Our laboratory customers mix PCR samples on open benches and lose runs to stray DNA.
We want a bench-top UV sterilising PCR workstation cabinet: a still-air box to pipette in, decontaminated by UV between jobs.

1. Volume is 600 a year. Works cost must not exceed £950, lamps included.
2. Shut or fully open, it must fit within 850 mm wide, 700 mm deep and 850 mm high.
3. Mass is at most 40 kg, for two people to lift.
4. It needs a clear floor of at least 600 x 450 mm that carries 10 kg. Tips and tubes need a place off the floor for each hand, 1.5 kg each.
5. Front access must be at least 250 mm high. The door needs at most 25 N at its edge and stays open by itself. Samples must be lit, and visible from the front and both sides.
6. Every part of the floor must receive 150 mJ/cm² at 254 nm within 30 minutes. The exposure ends by itself.
7. Chamber UV may run only with the door shut and with a supervisor's permission. Leakage must stay within the eight-hour limit, 0.2 µW/cm², at 200 mm.
8. While someone works, the chamber's air must be treated against airborne DNA at least 40 times an hour, without exposing the user.
9. Three instruments with BS 1363 plugs must run inside, drawing 5 A together. Supply is 230 V, 50 Hz, through a standard C13 lead.
10. It is wiped with detergent and 70% ethanol at 5 to 40 °C. A 100 ml spill on the floor must not reach mains parts.
11. The maker is a sheet-metal shop. There is no money for press tools or moulds, and its brake cannot fold an upright step lower than 10 mm.

# The design

The brief pulls two ways. The user needs a wide opening with both hands inside, and the UV needs a closed box. I settle the door first, then the light, then the air and the mains, which both want the back wall.

**A door that folds under 850 mm**

The front glazing is about 625 mm tall. Hinged in one piece at the top, it would reach nearly 1.3 m when folded up, against the 850 mm allowed. So I split it. The upper leaf is fixed and braces the side walls. The lower leaf, 314 mm tall, swings out and up by 178 degrees and passes no higher than about 670 mm. The cabinet's own top is at 739 mm. The clear opening is about 300 mm.

The lower leaf is 727 x 314 x 9 mm of polycarbonate, 2.5 kg, so held level, with its brackets, it needs about 13 N at its edge. Folded up, it leans back under 7 degrees and its centre of mass lies only about 10 mm behind the pin. Its weight alone would hold it with less than 1 N at the edge. I therefore glue two magnets behind the hood's face, which hold the leaf's steel brackets. Two more hold it shut against keepers behind the apron. No spring is needed.

Polycarbonate stops 254 nm light and is easily drilled. Acrylic crazes under ethanol, and drilled glass costs more and breaks. I use 6 mm sheet outside and a 3 mm liner inside. The liner takes the UV and yellows, and can be replaced without the outer sheet.

**Enough UV, and only with the door shut**

The tubes hang 594 mm above the floor. I take 7 W of 254 nm light from a 25 W tube. One tube over the middle gives a front corner 7 x 0.80 / (4π x 0.55 m²) = 0.81 W/m², or 146 mJ/cm² in 30 minutes, just short. Two give about 255, which leaves something for ageing. A 15 W white tube beside them lights the work.

Key switch, countdown timer and a relay contact stand in series before the UV ballast. The relay answers to a reed switch behind the apron, on an isolated 24 V input, with its own small magnet in the door. I estimate that it drops out with the door about 3 mm ajar. The two leaves butt with a 0.3 mm gap, and the lower one overlaps the apron by 7 mm.

**One back wall for air, lamp and mains**

The chamber tubes cannot run over someone's hands, so the working air needs its own treatment. A fine filter means replacement packs, leak tests and a stronger fan, all against the cost aim. I choose a shielded 8 W UV tube in a duct behind the back wall, with a 60 mm mains fan. The chamber holds about 0.71 x 0.61 x 0.50 = 0.22 m³. Slots near the floor alone would pass an estimated 5 m³/h, only 23 changes. So I make the back hollow and divide it, and add high slots at both sides. The estimate becomes 13.6 m³/h, of which about 1 slips past the divider: some 58 changes.

The tube rides on a cap with its own plug. Lifting the cap 5 mm unplugs the tube, so it cannot be taken out lit.

The mains shares the duct in a closed bay. Its floor is 22 mm above the work floor, and a gasketed plate with four sockets closes its front. The plate's face stands 11 mm off the wall, 1 mm of it gasket, because the brake folds no step lower than 10 mm. Instruments at 5 A and 96 W of lamps, ballasts and fan make 5.4 A, which suits a C14 inlet and an 8 A fuse.

**Stainless where it is wet, aluminium above**

The floor, rails, inner back, shelves and socket plate are 1.2 mm 304, with a 3 mm shelf bracket. The hood, ceiling, duct and outer back are 1.5 mm 5052. These last amount to about 1.6 m² of sheet. In 1.2 mm stainless they would add some 9 kg to an estimated 33 kg and break the 40 kg limit.

With 10 kg at the middle of the floor's front edge, M = 100 x 664 / 4 = 16,600 N mm. The 23 mm apron alone has a modulus of 106 mm³, so it sees 157 MPa, below the yield of 304. Two hat-section stiffeners bonded under the floor stop it dishing.

Without press tools, every metal piece that we make is laser cut, and most are then folded. At 600 a year that costs little setting-up, and asks for bend radii of one thickness and for corner reliefs. The shelf bracket needs a 2 mm offset for the shelves' tongues, so I make each step with two shallow bends over an 18 mm run. Rails are spot welded. The duct and hood are TIG welded and then powder coated, with threads and earth points masked. The glazing is routed, and the sponge gaskets are cut with a simple steel-rule die.

Switches, timer, sockets, lamps, ballasts, fan, hinges and feet are bought. Nuts and studs pressed into 304 are hardened stainless.

**Building from the floor up**

Rails and keepers go on the base first, then the reed switch, stiffeners and feet. The fitted duct hangs on two studs, and the wired socket plate closes it. Next come the lamp cap, outer back, inner back and shelf bracket. The side panes slide into the rails, and clamp frames press them against the back's flanges. Two screws a side then hold them to the base's lips. The hood, already joined to its ceiling and gear, plugs into the loom and is lowered on to the walls. Tubes, shelves and door follow, then tests of earth, insulation, interlock and leakage.

**Against the brief**

1. Cost: not costed. Folded flat sheet, bought switchgear and the lack of a filter serve it. A costed parts list must show £950 or less before release.
2. Size: met. It is 737 wide, 739 high and about 622 deep when shut, from door bracket to lamp cap, before the mains plug.
3. Mass: estimated at 33 kg, to be weighed.
4. Floor: met. It is 706 mm wide and, with the door open, 524 mm deep at the port cover's screws, the worst place while no plug is in. A plug may stand out 80 mm from its socket before the depth there falls to 450 mm. The 10 kg load is met at 157 MPa, and 150 N spread along the front edge gives 118 MPa. Shelves: met as modelled, at 20 N each, and to be checked again once they fold. A load on the front edge bends the tongue with 20 x 107 = 2,140 N mm, or 43 MPa.
5. Access: met, at about 300 mm. Door force: estimated at 13 N to open and 20 N to pull off the hood, to be tested. Staying open: met by weight and magnets. View and light: met, with clear walls and door and a white tube.
6. Dose: missed with the shelves in place, because a strip of floor about 27 mm wide under them, along the back wall, sees no tube, or only a sliver of one through the gap between the shelves. With the shelves lifted out, to be tested. The socket plate hides the rear tube from the last 7 mm of floor, and at the plate's ends the other UV tube gives only 7 x 0.82 / (4π x 0.52 m²) = 0.88 W/m², or 158 mJ/cm². Ageing or cold can take that below 150, so the tubes' places have to be worked out again. Each shelf must fold up flat against the back wall for the exposure, and the dose beneath is then to be measured. In place of the tongue, a hinge has to be worked out that carries 1.5 kg with the shelf down and keeps it up for the exposure. The model doesn't have it yet. Folded, a shelf turns its top to the wall, so the top needs a run of its own with the shelf down. The timer ends the exposure.
7. Interlock: missed, because the door has a single channel. Key, timer and door contact must all close for UV, but how far the door opens before the tubes go out is an estimate, to be tested. A welded relay contact would defeat it, and the UV would burn eyes and hands. The door must get a second, monitored channel that cuts the UV by itself, which costs more. Its switch, a relay that checks both channels and the room for them have to be worked out, and the model doesn't have them yet. No cabinet may be released without this channel and the folding shelves. Leakage: estimated at 0.15 µW/cm² at most, to be tested.
8. Air: estimated at 58 changes an hour. But with about 2.4 W at 254 nm and a 40 mm path, one pass gives 2.4 x 0.04 / 0.0038 m³/s = 25 J/m², or 2.5 mJ/cm², a sixtieth of the floor's dose. A stronger tube, a longer stay in its light or a filter has to be settled before release. The flow, the kill in one pass and the stray light at the slots are to be tested.
9. Power: met, with four sockets and 5.4 A on an 8 A fuse. The sockets are live whenever the cabinet is plugged in.
10. Wiping: new 304, aluminium and polycarbonate stand detergent and ethanol. Whether a UV-aged liner crazes under its nuts, at 11 MPa, is to be tested; if so, wider washers must spread the load. Spill: met. 100 ml spreads to 0.3 mm, and the lowest slot starts 7.8 mm up. A hard splash into the slots beside the fan is to be tested.
11. Tooling: met, without press tools or moulds. The lowest upright step is the socket plate's, at the brake's limit of 10 mm.

Two more weaknesses stay open. The floor has no front lip, so a large spill runs on to the bench, and a lip must be designed. Neither the 304 nor the aluminium is rated for bleach, which many PCR laboratories use. The buyer has yet to say whether it is needed, which would change both materials.

People may well grip the hood to lift the cabinet. If the walls only stood in their rails, nothing but the back would hold the base, and its front could drop. So two M4 screws through each wall hold it to the base's side lip. If these four bore all 33 kg, each would take 81 N, or about 2 MPa on the polycarbonate. A lift by the hood is still to be tested, and until then the cabinet must be lifted by its base.

design.py (build123d, millimetres) builds the pieces and their assembly, and ends with product, the parts list, where each made piece names the folder of its shop programs. Part 1 of 3:

FILE: design.py
import math

from build123d import *


HALF, DEPTH, HEIGHT = 737 / 2, 544, 739  # DEPTH: from the apron to the face of the rear wall
SS, AL, STEEL = 1.2, 1.5, 2  # stainless, aluminium and the door brackets' sheet; the inside radius is one thickness
PANE, LINER = 6, 3
GLAZING = PANE + LINER
SET_BACK = 0.6  # of a flange's end from the next bend
CLEAR_M3, CLEAR_M4, CLEAR_M5 = 3.4, 4.5, 5.5
LOOSE_M4 = 5.5  # between bent pieces, whose holes stray by up to 0.5
CLINCH_M3, CLINCH_M4, CLINCH_M6 = 4.2, 5.4, 8.7
GROMMET, SMALL_GROMMET = 16, 8
NUT_THREAD = 7  # of a stud, in its cap nut
SNAP_GRIP = AL + 0.2  # from a snap-in part's flange to its barbs: the sheet and two coats of powder
GASKET, SEATED = 1.5, 1  # closed-cell silicone sponge, free and squeezed

# Base and rails
FLOOR_Z, FLOOR_HALF, APRON_Z, LIP_Z = 33, 353, 10, 48
FOOT_H, FOOT_D, FOOT_X, FOOT_PITCH = 10, 25, 349, 470
RAIL_X, RAIL_LAP, RAIL_L = 339, 16, DEPTH - 6
SPOT_X, SPOT_PITCH, SPOTS = 332, 166, 4  # the rails' spot welds, which mark the floor
VENT_X, VENT_Z, VENT_L, VENT_W, VENT_PITCH, VENTS = 338, 55, 27, 3.6, 6.2, 5
HAT_X, HAT_W, HAT_H, HAT_BRIM, HAT_L = 120, 30, 18, 13, DEPTH - 40  # stiffeners under the floor

# Walls and back
WALL_X, WALL_LEAN, WALL_TOE, WALL_BACK = 366, 9, -4, DEPTH - 1.5
LIP_GAP = WALL_X - GLAZING - FLOOR_HALF - SS  # between the base's side lip and the liner, filled by the wall nuts
WALL_SCREWS, WALL_SCREW_L = [(60, 41), (480, 41)], 12  # y and z
WALL_NUTS = [Pos(s * (FLOOR_HALF + SS), y, z) * Rot(0, 90 * s, 0) for s in (-1, 1) for y, z in WALL_SCREWS]
PANE_PLAY, LEAD_IN = 1.5, 2.5  # for the panes in the hood's channels
WALL_Z = FOOT_H + SS
CHEEK, CHEEK_Z, SPLICE_Z = 26, 194, 217  # the flanges that hold the walls; where base and inner back meet
HOOD_Z, CEILING_Z, BACK_DEPTH = 613, 647, 32
WALL_TOP = CEILING_Z + AL
POST_X, FRAME_X, FRAME_Z, FRAME_LEG = 335, 328, 75, 28
FRAME_ROWS = (99, 183, 403, 578)
BRACKET_HALF, BRACKET_H, BRACKET_T, JOGGLE = 348, 34, 3, 2
STOP_H, SHELF_PLAY = 4, 1.5  # tabs on the bracket that keep the shelves from sliding sideways
JOGGLE_RUN = 18  # two bends in place of a pressed step
SHELF_X, SHELF_L, SHELF_W, SHELF_LIP, TONGUE_L, TONGUE_H = 168, 330, 107, 8, 208, 30
SHELF_Z = SPLICE_Z + BRACKET_H / 2 + 0.05  # its bend rides on the bracket's edge
FRAME_SCREWS = [(s * POST_X, z) for s in (-1, 1) for z in FRAME_ROWS]
BRACKET_SCREWS = [(x, SPLICE_Z + z) for x in (-POST_X, -24, 24, POST_X) for z in (-9, 9)]
TOP_SCREWS = [(x, 628) for x in (-250, 0, 250)]
HIGH_VENT_X, HIGH_VENT_Z, HIGH_VENT_COLUMNS = 200, 590, 5  # into the two halves of the hollow back

# Socket plate
PLATE_Z, PLATE_L, PLATE_H, PLATE_FOOT = 91.5, 636, 75, 13
PLATE_RISE = 10  # the least wall that the brake folds
PLATE_SCREWS = [(x, y) for x in (-281, -94, 94, 281) for y in (-44.5, 44.5)]
SOCKET_XS, SOCKET_D, SOCKET_PITCH, SOCKET_DEPTH = (-200, -94, 94, 200), 50, 60.3, 26
SOCKET_SCREWS = [(x, s * SOCKET_PITCH / 2) for x in SOCKET_XS for s in (-1, 1)]
COVER_AT, COVER_SIZE, COVER_SCREWS = (147, 16.5), (52, 36), [(-18.5, 3), (18.5, 3)]
WINDOW_X, WINDOW = -7, (466, 63)  # in the rear wall, into the wiring bay

# Duct
DUCT_Z, DUCT_TOP, DUCT_DEPTH, SHOULDER_LEAN = 12, 127, 51, 30
SHOULDER_Z = DUCT_TOP - (DUCT_DEPTH - BACK_DEPTH) / math.tan(math.radians(SHOULDER_LEAN))
DUCT_SECTION = [(SS, DUCT_TOP), (BACK_DEPTH, DUCT_TOP), (DUCT_DEPTH, SHOULDER_Z), (DUCT_DEPTH, DUCT_Z), (SS, DUCT_Z)]
CAP_X, CAP_L, CAP_W, CAP_H, CAP_FOOT = 147, 366, 34, 17, 22
CAP_SCREWS = [(s * (CAP_L + CAP_FOOT) / 2, 0) for s in (-1, 1)]
LAMP_AT, LAMP_WINDOW, CAP_PLUG_AT = (21, 0), (314, 22), (-161, 0)  # along the cap
SILL_Z, DRAIN_Y, DRAIN_D = 38, 10, 4
HANGERS = [(x, DUCT_TOP + 9) for x in (-190, 190)]  # flush studs in the rear wall that carry the duct
LOOM_X, LOOM_Y, LEAD_X, LEAD_Z = -60, 16, 60, 23  # the mains loom and the door sensor's lead go up apart
# The tray and the screen wall the wiring bay off from the air and the UV, 22 above the work floor. Air enters by the
# right-hand vents, goes under the screen, up over the tray's weir, along the tube and under the bay to the fan,
# and leaves by the left-hand vents: about 14 m3/h at 45 Pa.
BAY_X, TRAY_Z, SCREEN_X, SCREEN_Y = 245, 53.5, 6, 25
FAN_AT, FAN_S, FAN_T, FAN_PITCH = (-290, 58), 60, 25, 50
BULKHEAD_Y, BULKHEAD_TOP, HATCH, HATCH_SCREWS = 14.5, 92, (92, 70), [(-38, 0), (38, 0)]
AIRWAY_X, AIRWAY = 305, (100, 16)  # from the duct into the hollow back

# Hood and ceiling
HOOD_Y, HOOD_LEAN, HOOD_R, HOOD_LIP = 63, 15, 12, 16
HOOD_H, HOOD_D = HEIGHT - HOOD_Z, DEPTH + BACK_DEPTH - HOOD_Y
HOOD_SECTION = [(0, 0), (HOOD_H * math.tan(math.radians(HOOD_LEAN)), HOOD_H), (HOOD_D, HOOD_H), (HOOD_D, 0)]
CONTROL_ROW, ROCKER_XS, KEY_X, TIMER_X = 80, (119.5, 149.5), 188, 268
ROCKER_CUT, KEY_D, KEY_FLATS, TIMER_W, TIMER_H, TIMER_EARS = (13, 19.2), 19, 16, 33, 65, 50
KEY_EYE, RING_R, LOCK_DEPTH, KEYWAY = 16.2, 6.5, 32, 27  # KEY_EYE: from the panel to the hole in the key's bow
TIMER_RISE, TIMER_DEPTH, TIMER_EAR, PADDLE_H, DISPLAY_SIZE = 11, 28, 3, 38, (TIMER_W - 3, 19, 2)
LEDGE_Y, LEDGE_L, LEDGE_W, LEDGE_X, LEDGE_PITCH = 320, 420, 34, 344, 180
SKIRT = 26  # the ceiling's flanges
TUBE_YS, HOLDER_CUT = (190, 280, 420), (13.3, 25.5)  # white, UV, UV
T8 = dict(d=26, length=437.4, pins=12.7, drop=20)  # IEC 60081, caps G13
T5 = dict(d=16, length=288.3, pins=4.75, drop=20)  # IEC 60081, caps G5
HOLDER_T, LUG = 9, 6  # LUG: the depth of an M3 thread in a socket or holder

# Inside the rocker switches: a sprung plunger slides along a see-saw blade, which tips as it passes the middle
ROCKER_PIVOT, ROCKER_TILT, ROCKER_R, ROCKER_SKIRT, ROCKER_DEPTH = 1, 10, 8.3, 2, 12.5
ROCKER_POLES, ROCKER_TAB = [(0, 0), (0, -7)], (4.8, 0.8, 7.5)  # the blade's fulcrum, the fixed contact
BLADE, BLADE_EAR, BLADE_TILT, FULCRUM_Z, WELL = (4.6, 16, 0.5), (2, 0.5, 3.4), 10, -9.8, (5, 16.4, 11.5)
PLUNGER_D, PLUNGER_L, PLUNGER_STROKE, STEM_D, STEM_L = 2.5, 4.5, 0.6, 4.2, 8.5
ROCKER_SPRING = dict(wire=0.35, outer=2.4, free=8, coils=10)
BLADE_BELOW = (ROCKER_PIVOT - FULCRUM_Z) * math.cos(math.radians(BLADE_TILT)) - ROCKER_TAB[1] / 2 - BLADE[2]  # its face, from the pivot
PLUNGER_AT = (BLADE_BELOW - PLUNGER_D / 2) / math.cos(math.radians(ROCKER_TILT + BLADE_TILT)) + PLUNGER_D / 2 - PLUNGER_L  # its back, from the pivot

# Inside the key switch: behind the keyway a sprung ball drops into a notch at On and at Off, where a peg ends the turn
KEY_TURN, LOCK_BORE, LOCK_FLOOR = 90, 13.1, 2 - LOCK_DEPTH
BALL_D, BALL_LIFT, PEG_D, PEG_R, PEG_H = 4, 0.7, 3, 4.5, 1.8
DETENT_SPRING = dict(wire=0.7, outer=3.8, free=11, coils=8)
BALL_AT, DETENT_FITTED = (LOCK_BORE - BALL_D) / 2 + BALL_LIFT, 8.8
BALL_SEAT = BALL_AT - math.sqrt((BALL_D / 2) ** 2 - (DETENT_SPRING["outer"] / 2 - DETENT_SPRING["wire"]) ** 2)  # the spring's end
DETENT = Pos(0, 0, LOCK_FLOOR + 3.5) * Rot(0, 0, KEY_TURN / 2) * Rot(0, 90, 0)  # z runs out along the ball's bore, at On

# Control gear: length, width, height, terminals at the supply end and at the load end
UV_BALLAST, WHITE_BALLAST, DUCT_BALLAST = (240, 40, 30, 2, 8), (150, 40, 28, 2, 4), (80, 30, 22, 2, 4)
RELAY, EAR = (60, 40, 35, 4, 1), 8  # the relay has the mains at one end, the sensor's lead at the other
POLES, POLE_PITCH = 4, 12
PALM, TERMINAL_REACH, TERMINAL_TUBE, LOCK_WASHER = 1.6, 14, 4.2, 0.9
LOOM_WAYS, LEAD_WAYS, CAP_WAYS, WAY_PITCH = 4, 2, 5, 6.35
PLUG_W, PLUG_SEAT, PLUG_TOP, RECEPTACLE_DEPTH = 9, 7, SEATED + CAP_H - AL, 14  # heights from the receptacle's panel
PLUG_SCREWS, INLET_SCREWS = [(-12, 0), (12, 0)], [(-20, 0), (20, 0)]
LOOM_D, LEAD_D, CLIP_REACH = 6, 4, 11
SOCKET_POLES, INLET_POLES = [(-10, 0), (10, 0), (0, -12)], [(-7, 3), (7, 3), (0, 7)]  # live, neutral, earth
TIMER_POLES, LOCK_POLES = [(-8, 0), (0, 0), (8, 0)], [(-4, 0), (4, 0)]  # live, neutral, load; live, load

# Door, in its own frame: y up the slope from the hinge line, z out from the walls' edges
HINGE_Z, DOOR_HALF, UPPER_H, LOWER_H, LEAF_GAP = 336, 363.5, 311, 314, 0.15  # the leaves butt closely, against stray UV
HINGE_X, HINGE_L, HINGE_W, HINGE_T, HINGE_STUD = 233, 28, 20, 4, (7, 11)
AXIS_Z = GLAZING + HINGE_T + 0.5
CORNER_Y, CORNER_H, CORNER_LEG, CORNER_STUD_AT = 26, 26, 34, (341, -16)
CATCH_X, CATCH_L, CATCH_H, CATCH_TAB, CATCH_STUD = 300, 52, 30, 12, (17, 15)
MAGNET, HOLD_OPEN_MAGNET = (50, 10, 1), (50, 10, 3)  # 5 N each on the keepers, 10 N each through the hood
KEEPER, REED = (MAGNET[0], 12), (23, 5, 5)
SWITCH_MAGNET, SWITCH_MAGNET_AT = 3, (HAT_X + 7, 3.5 - LOWER_H)  # 3.4 mT at the reed when shut, 1.4 mT when 3 ajar
THUMB_SCREWS = [(x, UPPER_H - 14) for x in (-250, 0, 250)]
HINGE_HOLES = [(s * HINGE_X + t * HINGE_STUD[0], HINGE_STUD[1]) for s in (-1, 1) for t in (-1, 1)]
CORNER_HOLES = [(s * CORNER_STUD_AT[0], CORNER_Y) for s in (-1, 1)]
CATCH_HOLES = [(s * CATCH_X + t * CATCH_STUD[0], CATCH_STUD[1] - LOWER_H) for s in (-1, 1) for t in (-1, 1)]

LOW, HIGH = (Align.CENTER, Align.CENTER, Align.MIN), (Align.CENTER, Align.CENTER, Align.MAX)
CUT = Mode.SUBTRACT
FLIP, UPRIGHT = Rot(180, 0, 0), Rot(90, 0, 0)  # UPRIGHT: x across, y up, z toward the user


def wall_edge(z):
    """The y of the walls' front edges at height z."""
    return WALL_TOE + (z - WALL_Z) * math.tan(math.radians(WALL_LEAN))


BACK = Pos(0, DEPTH, 0)
HOOD = Pos(0, HOOD_Y, HOOD_Z)
CEILING = Pos(0, DEPTH, CEILING_Z)
DOOR = Pos(0, wall_edge(HINGE_Z), HINGE_Z) * Rot(90 - WALL_LEAN, 0, 0)
PLATE = BACK * UPRIGHT * Pos(0, PLATE_Z, SEATED)
PANEL = Rot(90 - HOOD_LEAN, 0, 0) * Pos(0, CONTROL_ROW, 0)  # on the hood
SHOULDER = Pos(CAP_X, (BACK_DEPTH + DUCT_DEPTH) / 2, (DUCT_TOP + SHOULDER_Z) / 2) * Rot(SHOULDER_LEAN - 90, 0, 0)  # on the duct
DUCT_BACK = Pos(0, DUCT_DEPTH - AL, 0) * UPRIGHT  # its inside
FAN_HATCH = DUCT_BACK * Pos(*FAN_AT, -AL) * FLIP
DISPLAY = Pos(0, PADDLE_H - TIMER_H / 2 + 10, TIMER_RISE)  # on the timer
CORNER_STUDS = [Pos(CORNER_STUD_AT[0] - WALL_X, 0, 0), Pos(0, 0, CORNER_STUD_AT[1] - GLAZING) * Rot(0, 90, 0)]  # on the corner bracket

# The lower leaf swings up until the edges of its magnet brackets lie on the hood.
PIVOT = (DOOR * Pos(0, 0, AXIS_Z)).position
REST = Vector(LOWER_H - CATCH_H, AXIS_Z - GLAZING - STEEL)
BEHIND_PANEL = -Plane(HOOD * PANEL).to_local_coords(PIVOT).Z
SWING = 180 - WALL_LEAN + HOOD_LEAN - math.degrees(math.asin(BEHIND_PANEL / REST.length) - math.atan2(REST.Y, REST.X))
FOLDED = DOOR * Pos(0, 0, AXIS_Z) * Rot(-SWING, 0, 0) * Pos(0, 0, -AXIS_Z)
CATCH_TOE = Pos(0, -LOWER_H - 2 * STEEL, -0.5) * Rot(WALL_LEAN, 0, 0)  # the tab's inner face, upright when shut

# Where the electric parts sit on the ceiling and in the duct
DECK = Pos(0, -DEPTH, AL)
UV_GEAR, WHITE_GEAR, RELAY_AT = DECK * Pos(-20, 350, 0), DECK * Pos(-20, 235, 0), DECK * Pos(130, 480, 0)
TOP_STRIP, TOP_EARTH = DECK * Pos(235, 490, 0), DECK * Pos(310, 510, 0) * Rot(0, 0, 180)
DUCT_GEAR, DUCT_STRIP = DUCT_BACK * Pos(-185, 73, 0) * Rot(0, 0, 180), DUCT_BACK * Pos(-87, 73, 0)
DUCT_EARTHS, INLET = [SHOULDER * Pos(x - CAP_X, 0, -AL) * FLIP for x in (-80, -115)], DUCT_BACK * Pos(-20, 73, -AL) * Rot(0, 180, 0)
BASE_EARTH = BACK * Pos(BAY_X - 10, SS, PLATE_Z) * Rot(-90, 0, 90)
PLATE_EARTH = Pos(*COVER_AT, PLATE_RISE - SS) * FLIP * Rot(0, 0, 90)  # its flush head lies under the port cover
CAP_EARTH, LEDGE_EARTH = Pos(-80, 0, CAP_H - AL) * Rot(0, 180, 0), Pos(0, LEDGE_PITCH / 2, AL) * Rot(0, 0, 90)
LOOM_CLIPS, LEAD_CLIPS = ([Pos(x - CLIP_REACH, BACK_DEPTH - AL, z) * UPRIGHT for z in (180, 550)] for x in (LOOM_X, LEAD_X))
HOOD_CLIPS = [DECK * Pos(160, 530, 0) * Rot(0, 0, -90), *[DECK * Pos(280, y, 0) * Rot(0, 0, 180) for y in (430, 230)]]
RELAY_CLIP = DECK * Pos(-60, 510, 0) * Rot(0, 0, 180)


def ears(place, gear):
    return [place * Pos(s * (gear[0] / 2 + EAR), 0, 0) for s in (-1, 1)]


def on_outer_back(x, z):
    """Whether the screw there has its nut in the outer back."""
    return abs(x) == POST_X and z > DUCT_TOP


def on_duct(x, y):
    """Whether the socket plate's screw there has its nut in the duct."""
    return y > 0 or abs(x) < BAY_X


def plug_length(ways):
    return ways * WAY_PITCH + 2


def plug_cut(ways):
    return plug_length(ways) + 0.4, PLUG_W + 0.4


def strip_ears(place):
    return [place * Pos(s * (POLES * POLE_PITCH / 2 + EAR), 0, 0) for s in (-1, 1)]


CEILING_STUDS = ears(UV_GEAR, UV_BALLAST) + ears(WHITE_GEAR, WHITE_BALLAST) + ears(RELAY_AT, RELAY) + strip_ears(TOP_STRIP) + HOOD_CLIPS + [RELAY_CLIP]
DUCT_STUDS = ears(DUCT_GEAR, DUCT_BALLAST) + strip_ears(DUCT_STRIP)
CEILING_SCREWS = [(s * LEDGE_X, LEDGE_Y - DEPTH + k * LEDGE_PITCH) for s in (-1, 1) for k in (-1, 0, 1)]
HOLDERS = [Pos(0, y - DEPTH, 0) * Rot(0, 0, a) * Pos(T8["length"] / 2 + 0.5 + HOLDER_T / 2, 0, 0) for y in TUBE_YS for a in (0, 180)]
CAP_HOLDERS = [Pos(LAMP_AT) * Rot(0, 0, a) * Pos(T5["length"] / 2 + 0.5 + HOLDER_T / 2, 0, CAP_H - AL) for a in (0, 180)]
FAN = Pos(FAN_AT[0], BULKHEAD_Y + FAN_T, FAN_AT[1]) * UPRIGHT
FAN_SCREWS = list(GridLocations(FAN_PITCH, FAN_PITCH, 2, 2))
FAN_LEAD = Pos(AL - BAY_X, 21, 75) * Rot(0, 90, 0)  # through the tray's end
LEAD_HOLES = [Pos(HAT_X, SS, LEAD_Z) * UPRIGHT, Pos(HAT_X, LOOM_Y, TRAY_Z + AL), Pos(HAT_X, LOOM_Y, DUCT_TOP)]  # sill, tray, top


# ---------------------------------------------------------------- sheet metal

def bent(points, t, outer_radii=None):
    """Section of bent sheet: one face follows the points, and the metal lies to their right."""
    near = [Vector(p) for p in points]
    sides = [(b - a).cross(Vector(0, 0, 1)).normalized() for a, b in zip(near, near[1:])]
    far = [p + (a + b) * (t / (1 + a.dot(b))) for p, a, b in zip(near, sides[:1] + sides, sides + sides[-1:])]
    with BuildSketch() as section:
        Polygon(*far, *near[::-1], align=None)
        for k, radius in enumerate(outer_radii or [2 * t] * (len(points) - 2), 1):
            outside, inside = (near[k], far[k]) if sides[k - 1].cross(sides[k]).Z < 0 else (far[k], near[k])
            fillet(section.vertices().sort_by_distance(outside)[0], radius)
            fillet(section.vertices().sort_by_distance(inside)[0], radius - t)
    return section.sketch


def both(points):
    """The points, then their mirror images in reverse."""
    return points + [(-x, y) for x, y in reversed(points)]


def make_base():
    """Apron, floor, side lips and the low rear wall, from one blank."""
    with BuildPart() as base:
        with BuildSketch(Plane.YZ):
            add(bent([(0, APRON_Z), (0, FLOOR_Z), (DEPTH, FLOOR_Z), (DEPTH, SPLICE_Z)], SS))
        extrude(amount=FLOOR_HALF - SS - SET_BACK, both=True)
        with BuildSketch(Plane.XZ.offset(-2 * SS - SET_BACK)):
            add(bent(both([(-FLOOR_HALF, LIP_Z), (-FLOOR_HALF, FLOOR_Z)]), SS))
        extrude(amount=-(DEPTH - 3 * SS - 2 * SET_BACK))
        fillet(base.edges().filter_by(Axis.X).filter_by_position(Axis.Z, LIP_Z - 1, LIP_Z + 1).group_by(Axis.Y)[0], 10)
        with BuildSketch(Plane.XY.offset(FLOOR_Z + 2 * SS)):
            add(bent(both([(WALL_X, DEPTH - CHEEK), (WALL_X, DEPTH)]), SS))
        extrude(amount=CHEEK_Z - FLOOR_Z - 2 * SS)
        with BuildSketch(Plane(BACK * UPRIGHT)):
            with Locations((-VENT_X, VENT_Z), (VENT_X, VENT_Z)), GridLocations(0, VENT_PITCH, 1, VENTS):
                SlotOverall(VENT_L, VENT_W)
            with Locations((WINDOW_X, PLATE_Z)):
                RectangleRounded(*WINDOW, 5)
            with Locations(*HANGERS):
                Circle(2)
            for x, y in PLATE_SCREWS:
                with Locations((x, PLATE_Z + y)):
                    Circle((LOOSE_M4 if on_duct(x, y) else CLINCH_M4) / 2)
            for x, z in FRAME_SCREWS + BRACKET_SCREWS:
                if z < SPLICE_Z:
                    with Locations((x, z)):
                        Circle((LOOSE_M4 if on_outer_back(x, z) else CLINCH_M4) / 2)
        extrude(amount=-SS, mode=CUT)
        with Locations(*WALL_NUTS):
            Hole(CLINCH_M4 / 2, 2 * SS)
        with Locations(BASE_EARTH):
            Hole(2, 2 * SS)
        with Locations((0, DEPTH / 2, FLOOR_Z)), GridLocations(2 * SPOT_X, SPOT_PITCH, 2, SPOTS):
            Hole(2.5, 0.1)  # left by the electrodes
    return base.part


def make_rail():
    """Channel in which a wall stands; its lap is spot welded under the floor."""
    out, top = HALF - FOOT_X, FLOOR_Z - FOOT_H
    with BuildPart() as rail:
        with BuildSketch(Plane.XZ):
            inner = RAIL_X - FOOT_X
            add(bent([(out, top), (out, 0), (inner, 0), (inner, top - 2 * SS), (inner - RAIL_LAP, top - 2 * SS)], SS))
        extrude(amount=RAIL_L / 2, both=True)
        with GridLocations(0, FOOT_PITCH, 1, 2):
            Hole(CLINCH_M6 / 2, 2 * SS)
    return rail.part


def make_stiffener():
    """Hat section bonded under the floor; the right one encloses the door sensor's lead, and leaves the sensor open from below"""
    with BuildPart() as stiffener:
        with BuildSketch(Plane.XZ):
            add(bent(both([(-HAT_W / 2 - HAT_BRIM, 0), (-HAT_W / 2, 0), (-HAT_W / 2, SS - HAT_H)]), SS))
        extrude(amount=HAT_L / 2, both=True)
    return stiffener.part


def make_keeper():
    with BuildPart() as keeper:
        with BuildSketch():
            RectangleRounded(*KEEPER, 2)
        extrude(amount=SS)
    return keeper.part


def make_socket_plate():
    """Hat section, closed behind the port cover."""
    with BuildPart() as plate:
        with BuildSketch(Plane.YZ):
            add(bent(both([(-PLATE_H / 2 - PLATE_FOOT, SS), (-PLATE_H / 2, SS), (-PLATE_H / 2, PLATE_RISE)]), SS))
        extrude(amount=PLATE_L / 2 - SS, both=True)
        with Locations(*PLATE_SCREWS):
            Hole(LOOSE_M4 / 2)
        with Locations(*[(x, 0) for x in SOCKET_XS]):
            Hole(SOCKET_D / 2 + 0.25)
        with Locations(*SOCKET_SCREWS):
            Hole(CLEAR_M3 / 2)
        with Locations(COVER_AT), Locations(*COVER_SCREWS):
            Hole(CLINCH_M3 / 2)
        with Locations(PLATE_EARTH):
            Hole(2)
    return plate.part


def make_plate_end():
    with BuildPart() as end:
        with BuildSketch(Plane.YZ) as outline:
            Rectangle(PLATE_H, PLATE_RISE, align=LOW[1:])
            fillet(outline.vertices().group_by(Axis.Y)[-1], 2 * SS)
        extrude(amount=SS / 2, both=True)
    return end.part


def make_plate_gasket():
    """Keeps what runs down the rear wall out of the wiring bay"""
    with BuildPart() as gasket:
        with BuildSketch():
            RectangleRounded(PLATE_L + 2, PLATE_H + 2 * PLATE_FOOT, 1)
            RectangleRounded(PLATE_L - 12, PLATE_H - 3, 2, mode=CUT)
            with Locations(*PLATE_SCREWS):
                Circle(CLEAR_M4 / 2, mode=CUT)
        extrude(amount=GASKET)
    return gasket.part


def make_port_cover():
    with BuildPart() as cover:
        with BuildSketch():
            RectangleRounded(*COVER_SIZE, 3)
            with Locations(*COVER_SCREWS):
                Circle(CLEAR_M3 / 2, mode=CUT)
        extrude(amount=SS)
    return cover.part


def make_inner_back():
    with BuildPart() as back:
        with BuildSketch(Plane.XY.offset(CHEEK_Z + 0.5)):
            add(bent(both([(WALL_X, -CHEEK), (WALL_X, 0)]), SS))
        extrude(amount=HOOD_Z - CHEEK_Z - 1.5)
        with Locations((0, SS / 2, CEILING_Z - 4)):
            Box(2 * FLOOR_HALF, SS, 2 * SKIRT, align=HIGH)  # reaches up into the hood
        with Locations((0, 0, SPLICE_Z)):
            Box(2 * (FLOOR_HALF - SS), 4 * SS, BRACKET_H, align=HIGH, mode=CUT)  # here it stands on the base's wall
        for x, z in FRAME_SCREWS + BRACKET_SCREWS + TOP_SCREWS:
            if z > SPLICE_Z:
                with Locations(UPRIGHT * Pos(x, z)):
                    Hole((LOOSE_M4 if on_outer_back(x, z) or z > HOOD_Z else CLINCH_M4) / 2, 2 * SS)
        with BuildSketch(Plane.XZ), Locations((-HIGH_VENT_X, HIGH_VENT_Z), (HIGH_VENT_X, HIGH_VENT_Z)):
            with GridLocations(VENT_L + 4, VENT_PITCH, HIGH_VENT_COLUMNS, VENTS):
                SlotOverall(VENT_L, VENT_W)
        extrude(amount=-SS, mode=CUT)
    return back.part


def make_outer_back():
    with BuildPart() as back:
        with BuildSketch(Plane.XY.offset(DUCT_TOP)):
            add(bent(both([(-FRAME_X, SS), (-HALF, SS), (-HALF, BACK_DEPTH)]), AL))
        extrude(amount=HOOD_Z - DUCT_TOP)
        with Locations((0, BACK_DEPTH, HOOD_Z)):
            Box(2 * HALF, 5 * AL, 5 * AL, mode=CUT)  # corner reliefs
        with BuildSketch(Plane.YZ):
            add(bent([(SS + AL + 1, HOOD_Z), (BACK_DEPTH, HOOD_Z), (BACK_DEPTH, HOOD_Z - 10)], AL))
        extrude(amount=HALF - 2.5 * AL, both=True)
        with Locations((0, SS + 0.5, HOOD_Z)):
            Box(2 * (FRAME_X - 1), LOOM_Y, AL, align=(Align.CENTER, Align.MIN, Align.MAX))  # closes up to the inner back
        for x, ways in ((LOOM_X, LOOM_WAYS), (LEAD_X, LEAD_WAYS)):
            with Locations((x, LOOM_Y, HOOD_Z)):
                Box(*plug_cut(ways), 4 * AL, mode=CUT)
        with Locations(*LOOM_CLIPS, *LEAD_CLIPS):
            Hole(2, 2 * AL)
        with Locations(UPRIGHT), Locations(*[p for p in FRAME_SCREWS + BRACKET_SCREWS if on_outer_back(*p)]):
            Hole(CLINCH_M4 / 2, 4 * AL)
    return back.part


def make_divider():
    """Angle that parts the hollow back into an inlet and an outlet half"""
    with BuildPart() as divider:
        with BuildSketch(Plane.XY.offset(DUCT_TOP + 0.5)):
            add(bent([(0, SS + 0.5), (0, BACK_DEPTH - AL), (18, BACK_DEPTH - AL)], AL))
        extrude(amount=HOOD_Z - DUCT_TOP - 2 * AL - 0.5)
        with Locations((0, SS, DUCT_TOP)):
            Box(4 * AL, 2 * (AL + 0.5), 36, mode=CUT)  # clears the duct's flange
    return divider.part


def make_clamp_frame(side):
    """Angle that is pushed against the wall's liner in its slots, and screwed tight."""
    with BuildPart() as frame:
        with BuildSketch(Plane.XY.offset(FRAME_Z)):
            add(bent([(FRAME_X, 0), (WALL_X - GLAZING, 0), (WALL_X - GLAZING, -FRAME_LEG)], SS))
        extrude(amount=HOOD_Z - 2 - FRAME_Z)
        with BuildSketch(Plane.XZ):
            with Locations(*[(POST_X, z) for z in FRAME_ROWS]):
                SlotOverall(8, LOOSE_M4)
            with Locations((0, SPLICE_Z + STOP_H / 2)):
                Rectangle(2 * BRACKET_HALF + 1, BRACKET_H + STOP_H + 1)  # notch for the shelf bracket
        extrude(amount=SS, mode=CUT)
    return frame.part if side > 0 else frame.part.mirror(Plane.YZ)


def make_shelf_bracket():
    """Splices the two backs; each raised length takes a shelf's tongue, and the shelf lies between two stops."""
    near, far = SHELF_X - TONGUE_L / 2 - 2, SHELF_X + TONGUE_L / 2 + 2
    with BuildPart() as bracket:
        with BuildSketch(Plane.XY.offset(-BRACKET_H / 2)):
            add(bent(both([(-BRACKET_HALF, 0), (-far - JOGGLE_RUN, 0), (-far, -JOGGLE), (-near, -JOGGLE), (JOGGLE_RUN - near, 0)]), BRACKET_T))
        extrude(amount=BRACKET_H + STOP_H)
        with Locations((0, 0, BRACKET_H / 2)), GridLocations(2 * SHELF_X, 0, 2, 1):
            Box(SHELF_L + 2 * SHELF_PLAY, 4 * BRACKET_T, STOP_H, align=LOW, mode=CUT)
        with Locations(UPRIGHT * Pos(0, -SPLICE_Z)), Locations(*BRACKET_SCREWS):
            Hole(LOOSE_M4 / 2)
    return bracket.part


def make_shelf():
    """Beside the tongue its rear edge reaches over the bracket and lies on it."""
    with BuildPart() as shelf:
        with BuildSketch(Plane.YZ):
            add(bent([(SS - SHELF_W, SHELF_LIP), (SS - SHELF_W, SS), (0, SS)], SS))
        extrude(amount=SHELF_L / 2, both=True)
        Box(TONGUE_L + 4, 6 * SS, 4 * SS, mode=CUT)  # bend reliefs
        with GridLocations(SHELF_L, 0, 2, 1):
            Box(2 * (SHELF_X + SHELF_L / 2 - FRAME_X + 2), 3 * SS, 4 * SS, mode=CUT)  # clears the clamp frame
        with BuildSketch(Plane.YZ):
            add(bent([(-SHELF_W / 2, SS), (0, SS), (0, -TONGUE_H)], SS))
        extrude(amount=TONGUE_L / 2, both=True)
        corners = shelf.edges().filter_by(Axis.Y).group_by(Axis.Z)
        fillet(corners[0] + corners[-1], 3)
    return shelf.part


def make_duct():
    """The recirculator's box. It hangs on two studs, and the socket plate's screws draw its flanges to the rear wall."""
    with BuildPart() as duct:
        with BuildSketch(Plane.YZ):
            add(bent([(SS + AL, DUCT_TOP + 17), (SS + AL, DUCT_TOP), *DUCT_SECTION[1:], (SS, TRAY_Z)], AL))
        extrude(amount=HALF - AL, both=True)
        with Locations((-HALF, 0, DUCT_TOP), (HALF, 0, DUCT_TOP)):
            Box(2 * (HALF - FRAME_X + 10), 2 * (SS + 3 * AL), 40, mode=CUT)  # room for the outer back
        with Locations((-HALF, 0, SILL_Z), (HALF, 0, SILL_Z)):
            Box(2 * (HALF - BAY_X - 2 * AL), 4 * AL, TRAY_Z, align=LOW, mode=CUT)  # the sill is low at the vents
        with Locations(UPRIGHT):
            with Locations(*[(x, PLATE_Z + y) for x, y in PLATE_SCREWS if on_duct(x, y)]):
                Hole(CLINCH_M4 / 2, 4 * AL)
            with Locations(*HANGERS):
                Hole(CLEAR_M4 / 2, 4 * AL)
        with Locations(LEAD_HOLES[0], LEAD_HOLES[2]):
            Hole(SMALL_GROMMET / 2, 2 * AL)
        with Locations((LOOM_X, LOOM_Y, DUCT_TOP)):
            Hole(GROMMET / 2, 2 * AL)
        with Locations((0, SCREEN_Y - AIRWAY[1] / 2, DUCT_TOP)), GridLocations(2 * AIRWAY_X, 0, 2, 1):
            Box(*AIRWAY, 4 * AL, mode=CUT)
        with Locations((-VENT_X, DRAIN_Y, DUCT_Z), (VENT_X, DRAIN_Y, DUCT_Z)):
            Hole(DRAIN_D / 2, 2 * AL)  # in the dark, under the vents
        with Locations(SHOULDER):
            with Locations(LAMP_AT):
                Box(*LAMP_WINDOW, 2 * AL, mode=CUT)
            with Locations(CAP_PLUG_AT):
                Box(*plug_cut(CAP_WAYS), 2 * AL, mode=CUT)
            with Locations(*CAP_SCREWS):
                Hole(CLINCH_M4 / 2, 2 * AL)
        with Locations(*DUCT_STUDS, *DUCT_EARTHS):
            Hole(2, 2 * AL)
        with Locations(INLET):
            Box(27.5, 32, 2 * AL, mode=CUT)  # IEC 60320 C14
            with Locations(*INLET_SCREWS):
                Hole(CLINCH_M3 / 2, 2 * AL)
        with Locations(FAN_HATCH):
            Box(FAN_S + 1, FAN_S + 1, 2 * AL, mode=CUT)
            with Locations(*HATCH_SCREWS):
                Hole(CLINCH_M4 / 2, 2 * AL)
    return duct.part


def make_duct_end():
    """Its front edge reaches on to the bend of the base's cheek."""
    with BuildPart() as end:
        with BuildSketch(Plane.YZ) as outline:
            Polygon((0, DUCT_Z), *DUCT_SECTION[3:0:-1], (0, DUCT_TOP), align=None)
            fillet(outline.vertices().sort_by(Axis.X)[2:], 2 * AL)
        extrude(amount=AL / 2, both=True)
    return end.part


def duct_room():
    """The inside of the duct, to which its partitions are cut."""
    with BuildPart() as room:
        with BuildSketch(Plane.YZ) as section:
            Polygon(*DUCT_SECTION[::-1], align=None)
            offset(amount=-AL)
            fillet(section.vertices(), AL)
            with Locations((SS, TRAY_Z)):
                Rectangle(SCREEN_Y, DUCT_TOP - AL - TRAY_Z, align=Align.MIN)
        extrude(amount=HALF - AL, both=True)
    return room.part


def make_wiring_tray():
    """Floor of the wiring bay; one end turns up to close the bay, one down as a weir that lifts the air toward the tube"""
    with BuildPart() as tray:
        with BuildSketch(Plane.XZ):
            add(bent([(AL - BAY_X, DUCT_TOP), (AL - BAY_X, TRAY_Z + AL), (BAY_X + 2 * AL, TRAY_Z + AL), (BAY_X + 2 * AL, DUCT_Z)], AL))
        extrude(amount=-DUCT_DEPTH)
        add(duct_room(), mode=Mode.INTERSECT)
        with Locations((BAY_X, 0, TRAY_Z)):
            Box(4 * AL, SS + AL, 4 * AL, align=Align.MIN, mode=CUT)  # the bend passes inside the sill
        with Locations((SCREEN_X + 2 * AL, SCREEN_Y + AL, SILL_Z)):
            Box(BAY_X, DUCT_DEPTH, TRAY_Z, align=Align.MIN, mode=CUT)  # open under the tube
        with Locations(FAN_LEAD, LEAD_HOLES[1]):
            Hole(SMALL_GROMMET / 2, 2 * AL)
    return tray.part


def make_lamp_screen():
    """Stands between the tube and the sockets, and runs on as the light trap behind the right-hand vents"""
    with BuildPart() as screen:
        with BuildSketch(Plane.XY.offset(SILL_Z)):
            add(bent([(SCREEN_X + AL, DUCT_DEPTH), (SCREEN_X + AL, SCREEN_Y + AL), (HALF, SCREEN_Y + AL)], AL))
        extrude(amount=DUCT_TOP - SILL_Z)
        add(duct_room(), mode=Mode.INTERSECT)
        with Locations((0, 0, TRAY_Z + AL)):
            Box(2 * (BAY_X + 2 * AL), 2 * DUCT_DEPTH, TRAY_Z, align=HIGH, mode=CUT)  # here it stands on the tray
    return screen.part


def make_tray_end():
    """Closes the wiring bay against the right-hand vents"""
    with BuildPart() as end:
        with BuildSketch(Plane.YZ), Locations((SS, TRAY_Z + AL)):
            Rectangle(SCREEN_Y - SS, DUCT_TOP - TRAY_Z - 2 * AL, align=Align.MIN)
        extrude(amount=-AL)
    return end.part


def make_fan_bulkhead():
    """Boxes the fan's intake in, between the tray and the duct's end"""
    lap = TRAY_Z + 10
    with BuildPart() as bulkhead:
        with BuildSketch(Plane.YZ.offset(-BAY_X)):
            add(bent([(BULKHEAD_Y - AL, DUCT_Z), (BULKHEAD_Y - AL, BULKHEAD_TOP), (DUCT_DEPTH, BULKHEAD_TOP)], AL))
        extrude(amount=BAY_X - HALF)
        with Locations((-BAY_X, BULKHEAD_Y, lap + AL)):
            Box(4 * AL, 4 * AL, lap, align=HIGH, mode=CUT)  # bend relief
        with BuildSketch():
            add(bent([(-BAY_X - 10, BULKHEAD_Y), (-BAY_X, BULKHEAD_Y), (-BAY_X, 0)], AL))
        extrude(amount=lap)
        add(duct_room(), mode=Mode.INTERSECT)
        with Locations(FAN * Pos(0, 0, FAN_T)):
            Hole(FAN_S / 2 - 1.5, 2 * AL)
            with Locations(*FAN_SCREWS):
                Hole(CLINCH_M4 / 2, 2 * AL)
    return bulkhead.part


def make_fan_cover():
    with BuildPart() as cover:
        with BuildSketch():
            RectangleRounded(*HATCH, 3)
            with Locations(*HATCH_SCREWS):
                Circle(CLEAR_M4 / 2, mode=CUT)
        extrude(amount=AL)
    return cover.part


def make_lamp_cap():
    """Carries the tube and its plug: lifting the cap unplugs the tube. Its ends are welded in, light-tight."""
    with BuildPart() as cap:
        with BuildSketch(Plane.YZ):
            add(bent(both([(-CAP_W / 2, 0), (-CAP_W / 2, CAP_H)]), AL))
        extrude(amount=CAP_L / 2, both=True)
        with Locations(CAP_EARTH):
            Hole(2)
        with Locations(*[p * Pos(-HOLDER_T, 0) for p in CAP_HOLDERS], *[Pos(CAP_PLUG_AT) * Pos(p) for p in PLUG_SCREWS]):
            Hole(CLEAR_M3 / 2)
    return cap.part


def make_cap_end():
    """End wall and foot of the lamp cap; its origin is the thumb screw."""
    wall = -CAP_FOOT / 2 - AL
    with BuildPart() as end:
        with BuildSketch(Plane.XZ):
            add(bent([(wall, CAP_H - AL), (wall, AL), (CAP_FOOT / 2, AL)], AL))
        extrude(amount=CAP_W / 2 - AL, both=True)
        fillet(end.edges().filter_by(Axis.X).group_by(Axis.Z)[-1], AL)
        fillet(end.edges().filter_by(Axis.Z).group_by(Axis.X)[-1], 3)
        Hole(LOOSE_M4 / 2)
    return end.part


def make_cap_gasket():
    """Seals the light in under the cap's rim"""
    with BuildPart() as gasket:
        with BuildSketch():
            RectangleRounded(CAP_L + 2 * CAP_FOOT, CAP_W + 2, 3)
            RectangleRounded(CAP_L - 7, CAP_W - 8, 1, mode=CUT)
            with Locations(*CAP_SCREWS):
                Circle(CLEAR_M4 / 2, mode=CUT)
        extrude(amount=GASKET)
    return gasket.part


def make_hood():
    """Front, top and rear of the hood; the ends are welded on and dressed."""
    with BuildPart() as hood:
        with BuildSketch(Plane.YZ):
            add(bent([(HOOD_LIP, 0), *HOOD_SECTION], AL, [2 * AL, HOOD_R, 2 * AL]))
        extrude(amount=HALF - AL, both=True)
        with BuildSketch(Plane(PANEL)):
            with Locations(*[(x, 0) for x in ROCKER_XS]):
                Rectangle(*ROCKER_CUT)
            with Locations((KEY_X, 0)):
                add(double_d(0.5))
            with Locations((TIMER_X, 0)):
                RectangleRounded(TIMER_W + 1, TIMER_H + 1, 2)
        extrude(amount=-AL, mode=CUT)
    return hood.part


def double_d(play=0):
    with BuildSketch() as shape:
        Circle((KEY_D + play) / 2)
        Rectangle(KEY_FLATS + play, 2 * KEY_D, mode=Mode.INTERSECT)
    return shape.sketch


def make_hood_end():
    with BuildPart() as end:
        with BuildSketch(Plane.YZ) as outline:
            Polygon(*HOOD_SECTION[::-1], align=None)
            fillet(outline.vertices().sort_by(Axis.X)[1], HOOD_R)
            fillet([outline.vertices().sort_by(Axis.X)[0], outline.vertices().sort_by(Axis.Y)[-2:].sort_by(Axis.X)[-1]], 2 * AL)
        extrude(amount=AL / 2, both=True)
    return end.part


def make_ledge():
    """Angle inside a hood end: it lies on the wall and carries the ceiling"""
    out = HALF - AL - LEDGE_X
    with BuildPart() as ledge:
        with BuildSketch(Plane.XZ):
            add(bent([(out, 20), (out, 0), (out - LEDGE_W, 0)], AL))
        extrude(amount=LEDGE_L / 2, both=True)
        with GridLocations(0, LEDGE_PITCH, 1, 3):
            Hole(CLINCH_M4 / 2)
        with Locations(LEDGE_EARTH):
            Hole(2)
    return ledge.part


def make_ceiling():
    """Reflector and gear tray; its flanges guide the walls and take the door and the back"""
    side = WALL_X - GLAZING - 0.7
    out = (GLAZING + AL) / math.cos(math.radians(WALL_LEAN)) + DEPTH
    with BuildPart() as ceiling:
        with BuildSketch(Plane.YZ):
            front = [(wall_edge(CEILING_Z + z) - out, z) for z in (-SKIRT, AL)]
            add(bent([*front, (SS + AL, AL), (SS + AL, -SKIRT - 2)], AL))
        extrude(amount=side - 2 * AL - 1, both=True)
        with BuildSketch(Plane.XZ.offset(2)):
            add(bent(both([(LEAD_IN - side, -SKIRT), (-side, AL)]), AL))
        extrude(amount=DEPTH - wall_edge(CEILING_Z) - 6)
        with Locations(*CEILING_SCREWS):
            Hole(LOOSE_M4 / 2, 2 * AL)
        with Locations(*CEILING_STUDS, TOP_EARTH):
            Hole(2, 2 * AL)
        with Locations(*HOLDERS):
            Box(*HOLDER_CUT, 4 * AL, mode=CUT)
        with Locations(UPRIGHT * Pos(0, -CEILING_Z)), Locations(*TOP_SCREWS):
            Hole(CLINCH_M4 / 2, 4 * AL)
        with Locations(CEILING.inverse() * DOOR * Pos(0, 0, GLAZING)), Locations(*THUMB_SCREWS):
            Hole(CLINCH_M4 / 2, 2 * AL)
    return ceiling.part


def make_corner_bracket():
    """Ties the upper leaf to a wall; its origin is their outer corner."""
    with BuildPart() as bracket:
        with BuildSketch(Plane.XZ):
            add(bent([(0, STEEL - CORNER_LEG), (0, 0), (STEEL - CORNER_LEG, 0)], STEEL))
        extrude(amount=CORNER_H / 2, both=True)
        with Locations(*CORNER_STUDS):
            Hole(2.5, 2 * STEEL)  # for clinch studs M5
    return bracket.part


def make_magnet_bracket():
    """Lies on the lower leaf's outside and steps under its edge to the apron."""
    knee, toe = CATCH_TOE.position, (CATCH_TOE * Pos(0, -CATCH_TAB, 0)).position
    step = knee.Y + STEEL
    with BuildPart() as bracket:
        with BuildSketch(Plane.YZ):
            lean = STEEL * math.tan(math.radians(WALL_LEAN))
            add(bent([(CATCH_H - LOWER_H, GLAZING), (step, GLAZING), (step, knee.Z + lean), (toe.Y, toe.Z)], STEEL))
        extrude(amount=CATCH_L / 2, both=True)
        with Locations((0, CATCH_STUD[1] - LOWER_H)), GridLocations(2 * CATCH_STUD[0], 0, 2, 1):
            Hole(2.5)  # for clinch studs M5
    return bracket.part


# ---------------------------------------------------------------- glazing

def make_wall(t):
    """Above the corner bracket the front edge falls back a little, so that the upper leaf has play in the hood."""
    knee = HINGE_Z + CORNER_Y + CORNER_H
    stud, notch = ((DOOR * Pos(0, CORNER_Y, z)).position for z in (CORNER_STUD_AT[1], 0))
    with BuildPart() as wall:
        with BuildSketch() as outline:
            Polygon((WALL_TOE, WALL_Z), (WALL_BACK, WALL_Z), (WALL_BACK, WALL_TOP), (wall_edge(WALL_TOP) + PANE_PLAY, WALL_TOP),
                    (wall_edge(knee), knee), align=None)
            fillet(outline.vertices().filter_by(lambda v: abs(v.Y - knee) > 1), 2)
            with Locations((notch.Y, notch.Z)):
                SlotOverall(2 * NUT_THREAD + 3, 10, rotation=-WALL_LEAN, mode=CUT)  # lets the corner bracket's front stud pass
        extrude(amount=t)
        with Locations(*WALL_SCREWS):
            Hole(LOOSE_M4 / 2)
        with Locations((stud.Y, stud.Z)):
            Hole(CLEAR_M5 / 2)
    return wall.part


def make_leaf(t, height, holes, slots=()):
    """A door leaf from the hinge line up, or down if its height is negative."""
    gap = math.copysign(LEAF_GAP, height)
    with BuildPart() as leaf:
        with BuildSketch(), Locations((0, (height + gap) / 2)):
            RectangleRounded(2 * DOOR_HALF, abs(height - gap), 3)
        extrude(amount=t)
        with Locations(*holes):
            Hole(CLEAR_M5 / 2)
        for x, y in slots:
            with Locations((x + math.copysign(CORNER_LEG / 2, x), y)):
                Box(CORNER_LEG, CLEAR_M5, 2 * t, mode=CUT)  # a corner bracket's stud slides in from the side
    return leaf.part


def make_upper_leaf(t, slots=CORNER_HOLES):
    return make_leaf(t, UPPER_H, HINGE_HOLES + THUMB_SCREWS + CORNER_HOLES, slots)


def make_lower_leaf(t):
    return make_leaf(t, -LOWER_H, [(x, -y) for x, y in HINGE_HOLES] + CATCH_HOLES)


def make_lower_liner():
    with BuildPart() as liner:
        add(make_lower_leaf(LINER))
        with Locations(SWITCH_MAGNET_AT):
            Hole(SWITCH_MAGNET / 2 + 0.05)
    return liner.part

# ---------------------------------------------------------------- bought parts

def make_pan_screw(d, length):
    head, high = {3: (5.6, 2.4), 4: (8, 3.1)}[d]
    with BuildPart() as screw:
        Cylinder(head / 2, high, align=LOW)
        fillet(screw.edges().sort_by(Axis.Z)[-1], 0.55 * high)
        Cylinder(d / 2, length, align=HIGH)
        with Locations((0, 0, high)), PolarLocations(0, 2, angular_range=180):
            Box(head / 2, d / 4, high, mode=CUT)  # cross recess
    return screw.part


def make_wall_screw():
    """M4, with a head low enough to stay within the cabinet's width."""
    with BuildPart() as screw:
        Cylinder(4.7, 2.2, align=LOW)
        fillet(screw.edges().sort_by(Axis.Z)[-1], 1.2)
        Cylinder(2, WALL_SCREW_L, align=HIGH)
        with BuildSketch(Plane.XY.offset(2.2)):
            RegularPolygon(1.25, 6, major_radius=False)
        extrude(amount=-1.3, mode=CUT)
    return screw.part


def make_thumb_screw(d, length):
    """DIN 464."""
    head, rim, high = {3: (12, 2.5, 7.5), 4: (16, 3.5, 9.5)}[d]
    with BuildPart() as screw:
        with BuildSketch(Plane.XY.offset(high)):
            Circle(head / 2)
            with PolarLocations(head / 2, 30):
                Rectangle(0.6, 0.6, rotation=45, mode=CUT)  # knurl
        extrude(amount=-rim)
        Cylinder(d, high, align=LOW)
        Cylinder(d / 2, length, align=HIGH)
    return screw.part


def make_nut(d, flats, high, dome=0):
    with BuildPart() as nut:
        with BuildSketch():
            RegularPolygon(flats / 2, 6, major_radius=False)
        extrude(amount=high)
        if dome:
            Cylinder(0.475 * flats, dome, align=LOW)
            fillet(nut.edges().sort_by(Axis.Z)[-1], 0.45 * flats)
        Cylinder(d / 2, dome - 2.5 if dome else high, align=LOW, mode=CUT)
    return nut.part


def make_clinch_nut(d, hole, body, high):
    with BuildPart() as nut:
        Cylinder(body / 2, high, align=LOW)
        Cylinder(hole / 2, 0.9, align=HIGH)
        Hole(d / 2)
    return nut.part


def make_stud(d, length, flange=0):
    with BuildPart() as stud:
        Cylinder(d / 2, length, align=LOW)
        if flange:
            Cylinder(flange / 2, 1, align=LOW)
    return stud.part


def make_washer(bore, outside, t):
    with BuildPart() as washer:
        Cylinder(outside / 2, t, align=LOW)
        Hole(bore / 2)
    return washer.part


def make_foot():
    with BuildPart() as foot:
        Cone(FOOT_D / 2 - 2, FOOT_D / 2, FOOT_H, align=HIGH)
        Cylinder(3, 18, align=LOW)
    return foot.part


def make_grommet(hole, bore, outside, lip):
    with BuildPart() as grommet:
        with Locations((0, 0, 0), (0, 0, -AL - lip)):
            Cylinder(outside / 2, lip, align=LOW)
        Cylinder(hole / 2, AL, align=HIGH)
        Hole(bore / 2)
    return grommet.part


def make_magnet(size):
    with BuildPart() as magnet:
        Box(*size, align=HIGH)
    return magnet.part


def make_clip(d):
    """P-clip about its screw; the cable runs along y."""
    with BuildPart() as clip:
        with BuildSketch(Plane.XZ):
            with Locations((-5, 0)):
                Rectangle(CLIP_REACH + 5, 2, align=Align.MIN)
            with Locations((CLIP_REACH, d / 2 + 1)):
                Circle(d / 2 + 1)
                Circle(d / 2, mode=CUT)
        extrude(amount=5, both=True)
        Hole(CLEAR_M4 / 2)
    return clip.part


def make_hinge_leaf(moving):
    """Origin on the pin; the fixed leaf has the outer knuckles and the pin."""
    way, drop, middle = -1 if moving else 1, AXIS_Z - GLAZING, HINGE_L / 2
    with BuildPart() as leaf:
        with Locations((0, way * HINGE_W / 2, -drop)):
            Box(HINGE_L, HINGE_W, HINGE_T, align=LOW)
        fillet(leaf.edges().filter_by(Axis.Z).group_by(Axis.Y)[0 if moving else -1], 3)
        with Locations(Rot(0, 90, 0)):
            Cylinder(drop + 0.3, HINGE_L, mode=CUT)
        with Locations(*([(0, 0, 0)] if moving else [(s * 0.375 * HINGE_L, 0, 0) for s in (-1, 1)])):
            Cylinder(drop - 0.2, middle - 0.4 if moving else middle / 2, rotation=(0, 90, 0))
            with Locations((0, way * drop, -drop)):
                Box(middle - 0.4 if moving else middle / 2, 2 * drop - 1, HINGE_T, align=LOW)
        Cylinder(1.55 if moving else 1.5, HINGE_L, rotation=(0, 90, 0), mode=CUT if moving else Mode.ADD)
        with Locations((0, way * HINGE_STUD[1], -drop)), GridLocations(2 * HINGE_STUD[0], 0, 2, 1):
            Cylinder(2.5, GLAZING + NUT_THREAD, align=HIGH)  # studs M5
    return leaf.part


def make_socket():
    """BS 1363, earth downward; origin on the back of the plate."""
    with BuildPart() as socket:
        Cylinder(SOCKET_D / 2, SS + 2, align=LOW)
        fillet(socket.edges().sort_by(Axis.Z)[-1], 1)
        with BuildSketch():
            Circle(SOCKET_D / 2 + 2)
            SlotOverall(SOCKET_PITCH + 7.5, 10, rotation=90)
        extrude(amount=-LUG)
        Cylinder(21, SOCKET_DEPTH, align=HIGH)
        with GridLocations(0, SOCKET_PITCH, 1, 2):
            Hole(1.5)
        with BuildSketch(Plane.XY.offset(SS + 2)):
            with Locations((-11.1, 9.1), (11.1, 9.1)):
                Rectangle(7.2, 4.8)
            with Locations((0, -13.1)):
                Rectangle(4.8, 8.8)
        extrude(amount=-23, mode=CUT)
        with Locations((0, 0, SS + 2)):
            Box(9, 7, 0.3, align=HIGH, mode=CUT)  # panel for the rating
        with Locations((0, 0, -SOCKET_DEPTH)), Locations(*SOCKET_POLES):
            Hole(1.75, 4)
    return socket.part


def make_rocker_housing():
    """The rim seats on the panel at z = 0; the rocker tips about the x axis until its skirt meets the floor of its pocket."""
    floor = ROCKER_PIVOT - ROCKER_R * math.sin(math.asin(ROCKER_SKIRT / ROCKER_R) + math.radians(ROCKER_TILT))
    with BuildPart() as housing:
        with BuildSketch():
            RectangleRounded(15, 21, 1)
        extrude(amount=2)
        chamfer(housing.faces().sort_by(Axis.Z)[-1].edges(), 0.5)
        Box(ROCKER_CUT[0] - 0.3, ROCKER_CUT[1] - 0.3, ROCKER_DEPTH, align=HIGH)
        add(barbs(ROCKER_CUT[1], 6))
        with Locations((0, 0, floor)):
            Box(11.3, 16.9, 10, align=LOW, mode=CUT)
        Box(*WELL, align=HIGH, mode=CUT)
        with BuildSketch(Plane.YZ):
            for y in (0, ROCKER_POLES[1][1], -ROCKER_POLES[1][1]):  # fulcrum, fixed contact, the blade's rest at Off
                z = FULCRUM_Z - abs(y) * math.tan(math.radians(BLADE_TILT))
                with Locations((y, z)):
                    Circle(ROCKER_TAB[1] / 2)
                    Rectangle(ROCKER_TAB[1], ROCKER_DEPTH + z, align=HIGH[1:])
        extrude(amount=WELL[0] / 2, both=True)
        with Locations((0, 0, ROCKER_PIVOT)):
            Cylinder(0.65, 12.2, rotation=(0, 90, 0), mode=CUT)
        with Locations((0, 0, -ROCKER_DEPTH)), Locations(*ROCKER_POLES):
            Box(*ROCKER_TAB, align=HIGH)
    return housing.part


def barbs(cut_out, width):
    """Two snaps that spring out behind the panel, at the ends in y of its cut-out."""
    with BuildPart() as snaps:
        with BuildSketch(Plane.YZ):
            Polygon((cut_out / 2 - 0.5, -SNAP_GRIP), (cut_out / 2 - 0.5, -SNAP_GRIP - 6), (cut_out / 2 + 0.6, -SNAP_GRIP), align=None)
            mirror(about=Plane.YZ)
        extrude(amount=width / 2, both=True)
    return snaps.part


def make_rocker():
    with BuildPart() as rocker:
        with BuildSketch(Plane.YZ):
            Circle(ROCKER_R)
            Polygon((0, 1.3), *both([(-ROCKER_R, 2.8), (-ROCKER_R, -ROCKER_SKIRT)]), align=None, mode=Mode.INTERSECT)
        extrude(amount=5.5, both=True)
        Cylinder(0.6, 12.1, rotation=(0, 90, 0))
        Cylinder(STEM_D / 2, STEM_L, align=HIGH)
        Cylinder(PLUNGER_D / 2 + 0.05, STEM_L, align=HIGH, mode=CUT)
    return rocker.part


def make_rocker_plunger():
    with BuildPart() as plunger:
        Cylinder(PLUNGER_D / 2, PLUNGER_L - PLUNGER_D / 2, align=HIGH)
        with Locations((0, 0, PLUNGER_D / 2 - PLUNGER_L)):
            Sphere(PLUNGER_D / 2)
    return plunger.part


def make_contact_blade():
    """About the axis of its fulcrum's round edge. By its two ears the rocker's stem takes it along, even if the contact sticks."""
    stem = Rot(BLADE_TILT, 0, 0) * Pos(0, 0, ROCKER_PIVOT - FULCRUM_Z) * Rot(ROCKER_TILT, 0, 0) * Pos(0, STEM_D / 2, -STEM_L)
    with BuildPart() as blade, Locations((0, 0, ROCKER_TAB[1] / 2)):
        Box(*BLADE, align=LOW)
        with GridLocations(0, 2 * stem.position.Y + BLADE_EAR[1] + 0.08, 1, 2):
            Box(*BLADE_EAR, align=LOW)
    return blade.part


def make_spring(fitted, wire, outer, **_):
    return make_washer(outer - 2 * wire, outer, fitted)


def make_detent_ball():
    with BuildPart() as ball:
        Sphere(BALL_D / 2)
    return ball.part


def make_key_switch():
    with BuildPart() as body:
        Cylinder(11.5, 4, align=LOW)
        fillet(body.edges().sort_by(Axis.Z)[-1], 2.5)
        with BuildSketch():
            add(double_d())
        extrude(amount=-LOCK_DEPTH)
        with Locations((0, 0, 4)):
            Cylinder(LOCK_BORE / 2, LOCK_DEPTH + 2, align=HIGH, mode=CUT)
        with BuildSketch(Plane.XY.offset(LOCK_FLOOR)), PolarLocations(BALL_AT, 2, -KEY_TURN / 2, 2 * KEY_TURN):
            Rectangle(BALL_D, BALL_D, rotation=45)  # V notches
        extrude(amount=1.5 * BALL_D, mode=CUT)
        with BuildSketch(Plane.XY.offset(-LOCK_DEPTH)):
            with BuildLine(mode=Mode.PRIVATE):
                track = CenterArc((0, 0), PEG_R, -KEY_TURN / 2, KEY_TURN)
            SlotArc(track, PEG_D + 0.05)
        extrude(amount=LOCK_DEPTH + LOCK_FLOOR, mode=CUT)
    return body.part


def make_contact_block():
    """The key switch's insulating end."""
    with BuildPart() as block:
        Cylinder(KEY_FLATS / 2 - 0.5, 10, align=HIGH)
        with Locations((0, 0, -10)), Locations(*LOCK_POLES):
            Box(0.8, 4.8, 7, align=HIGH)
    return block.part
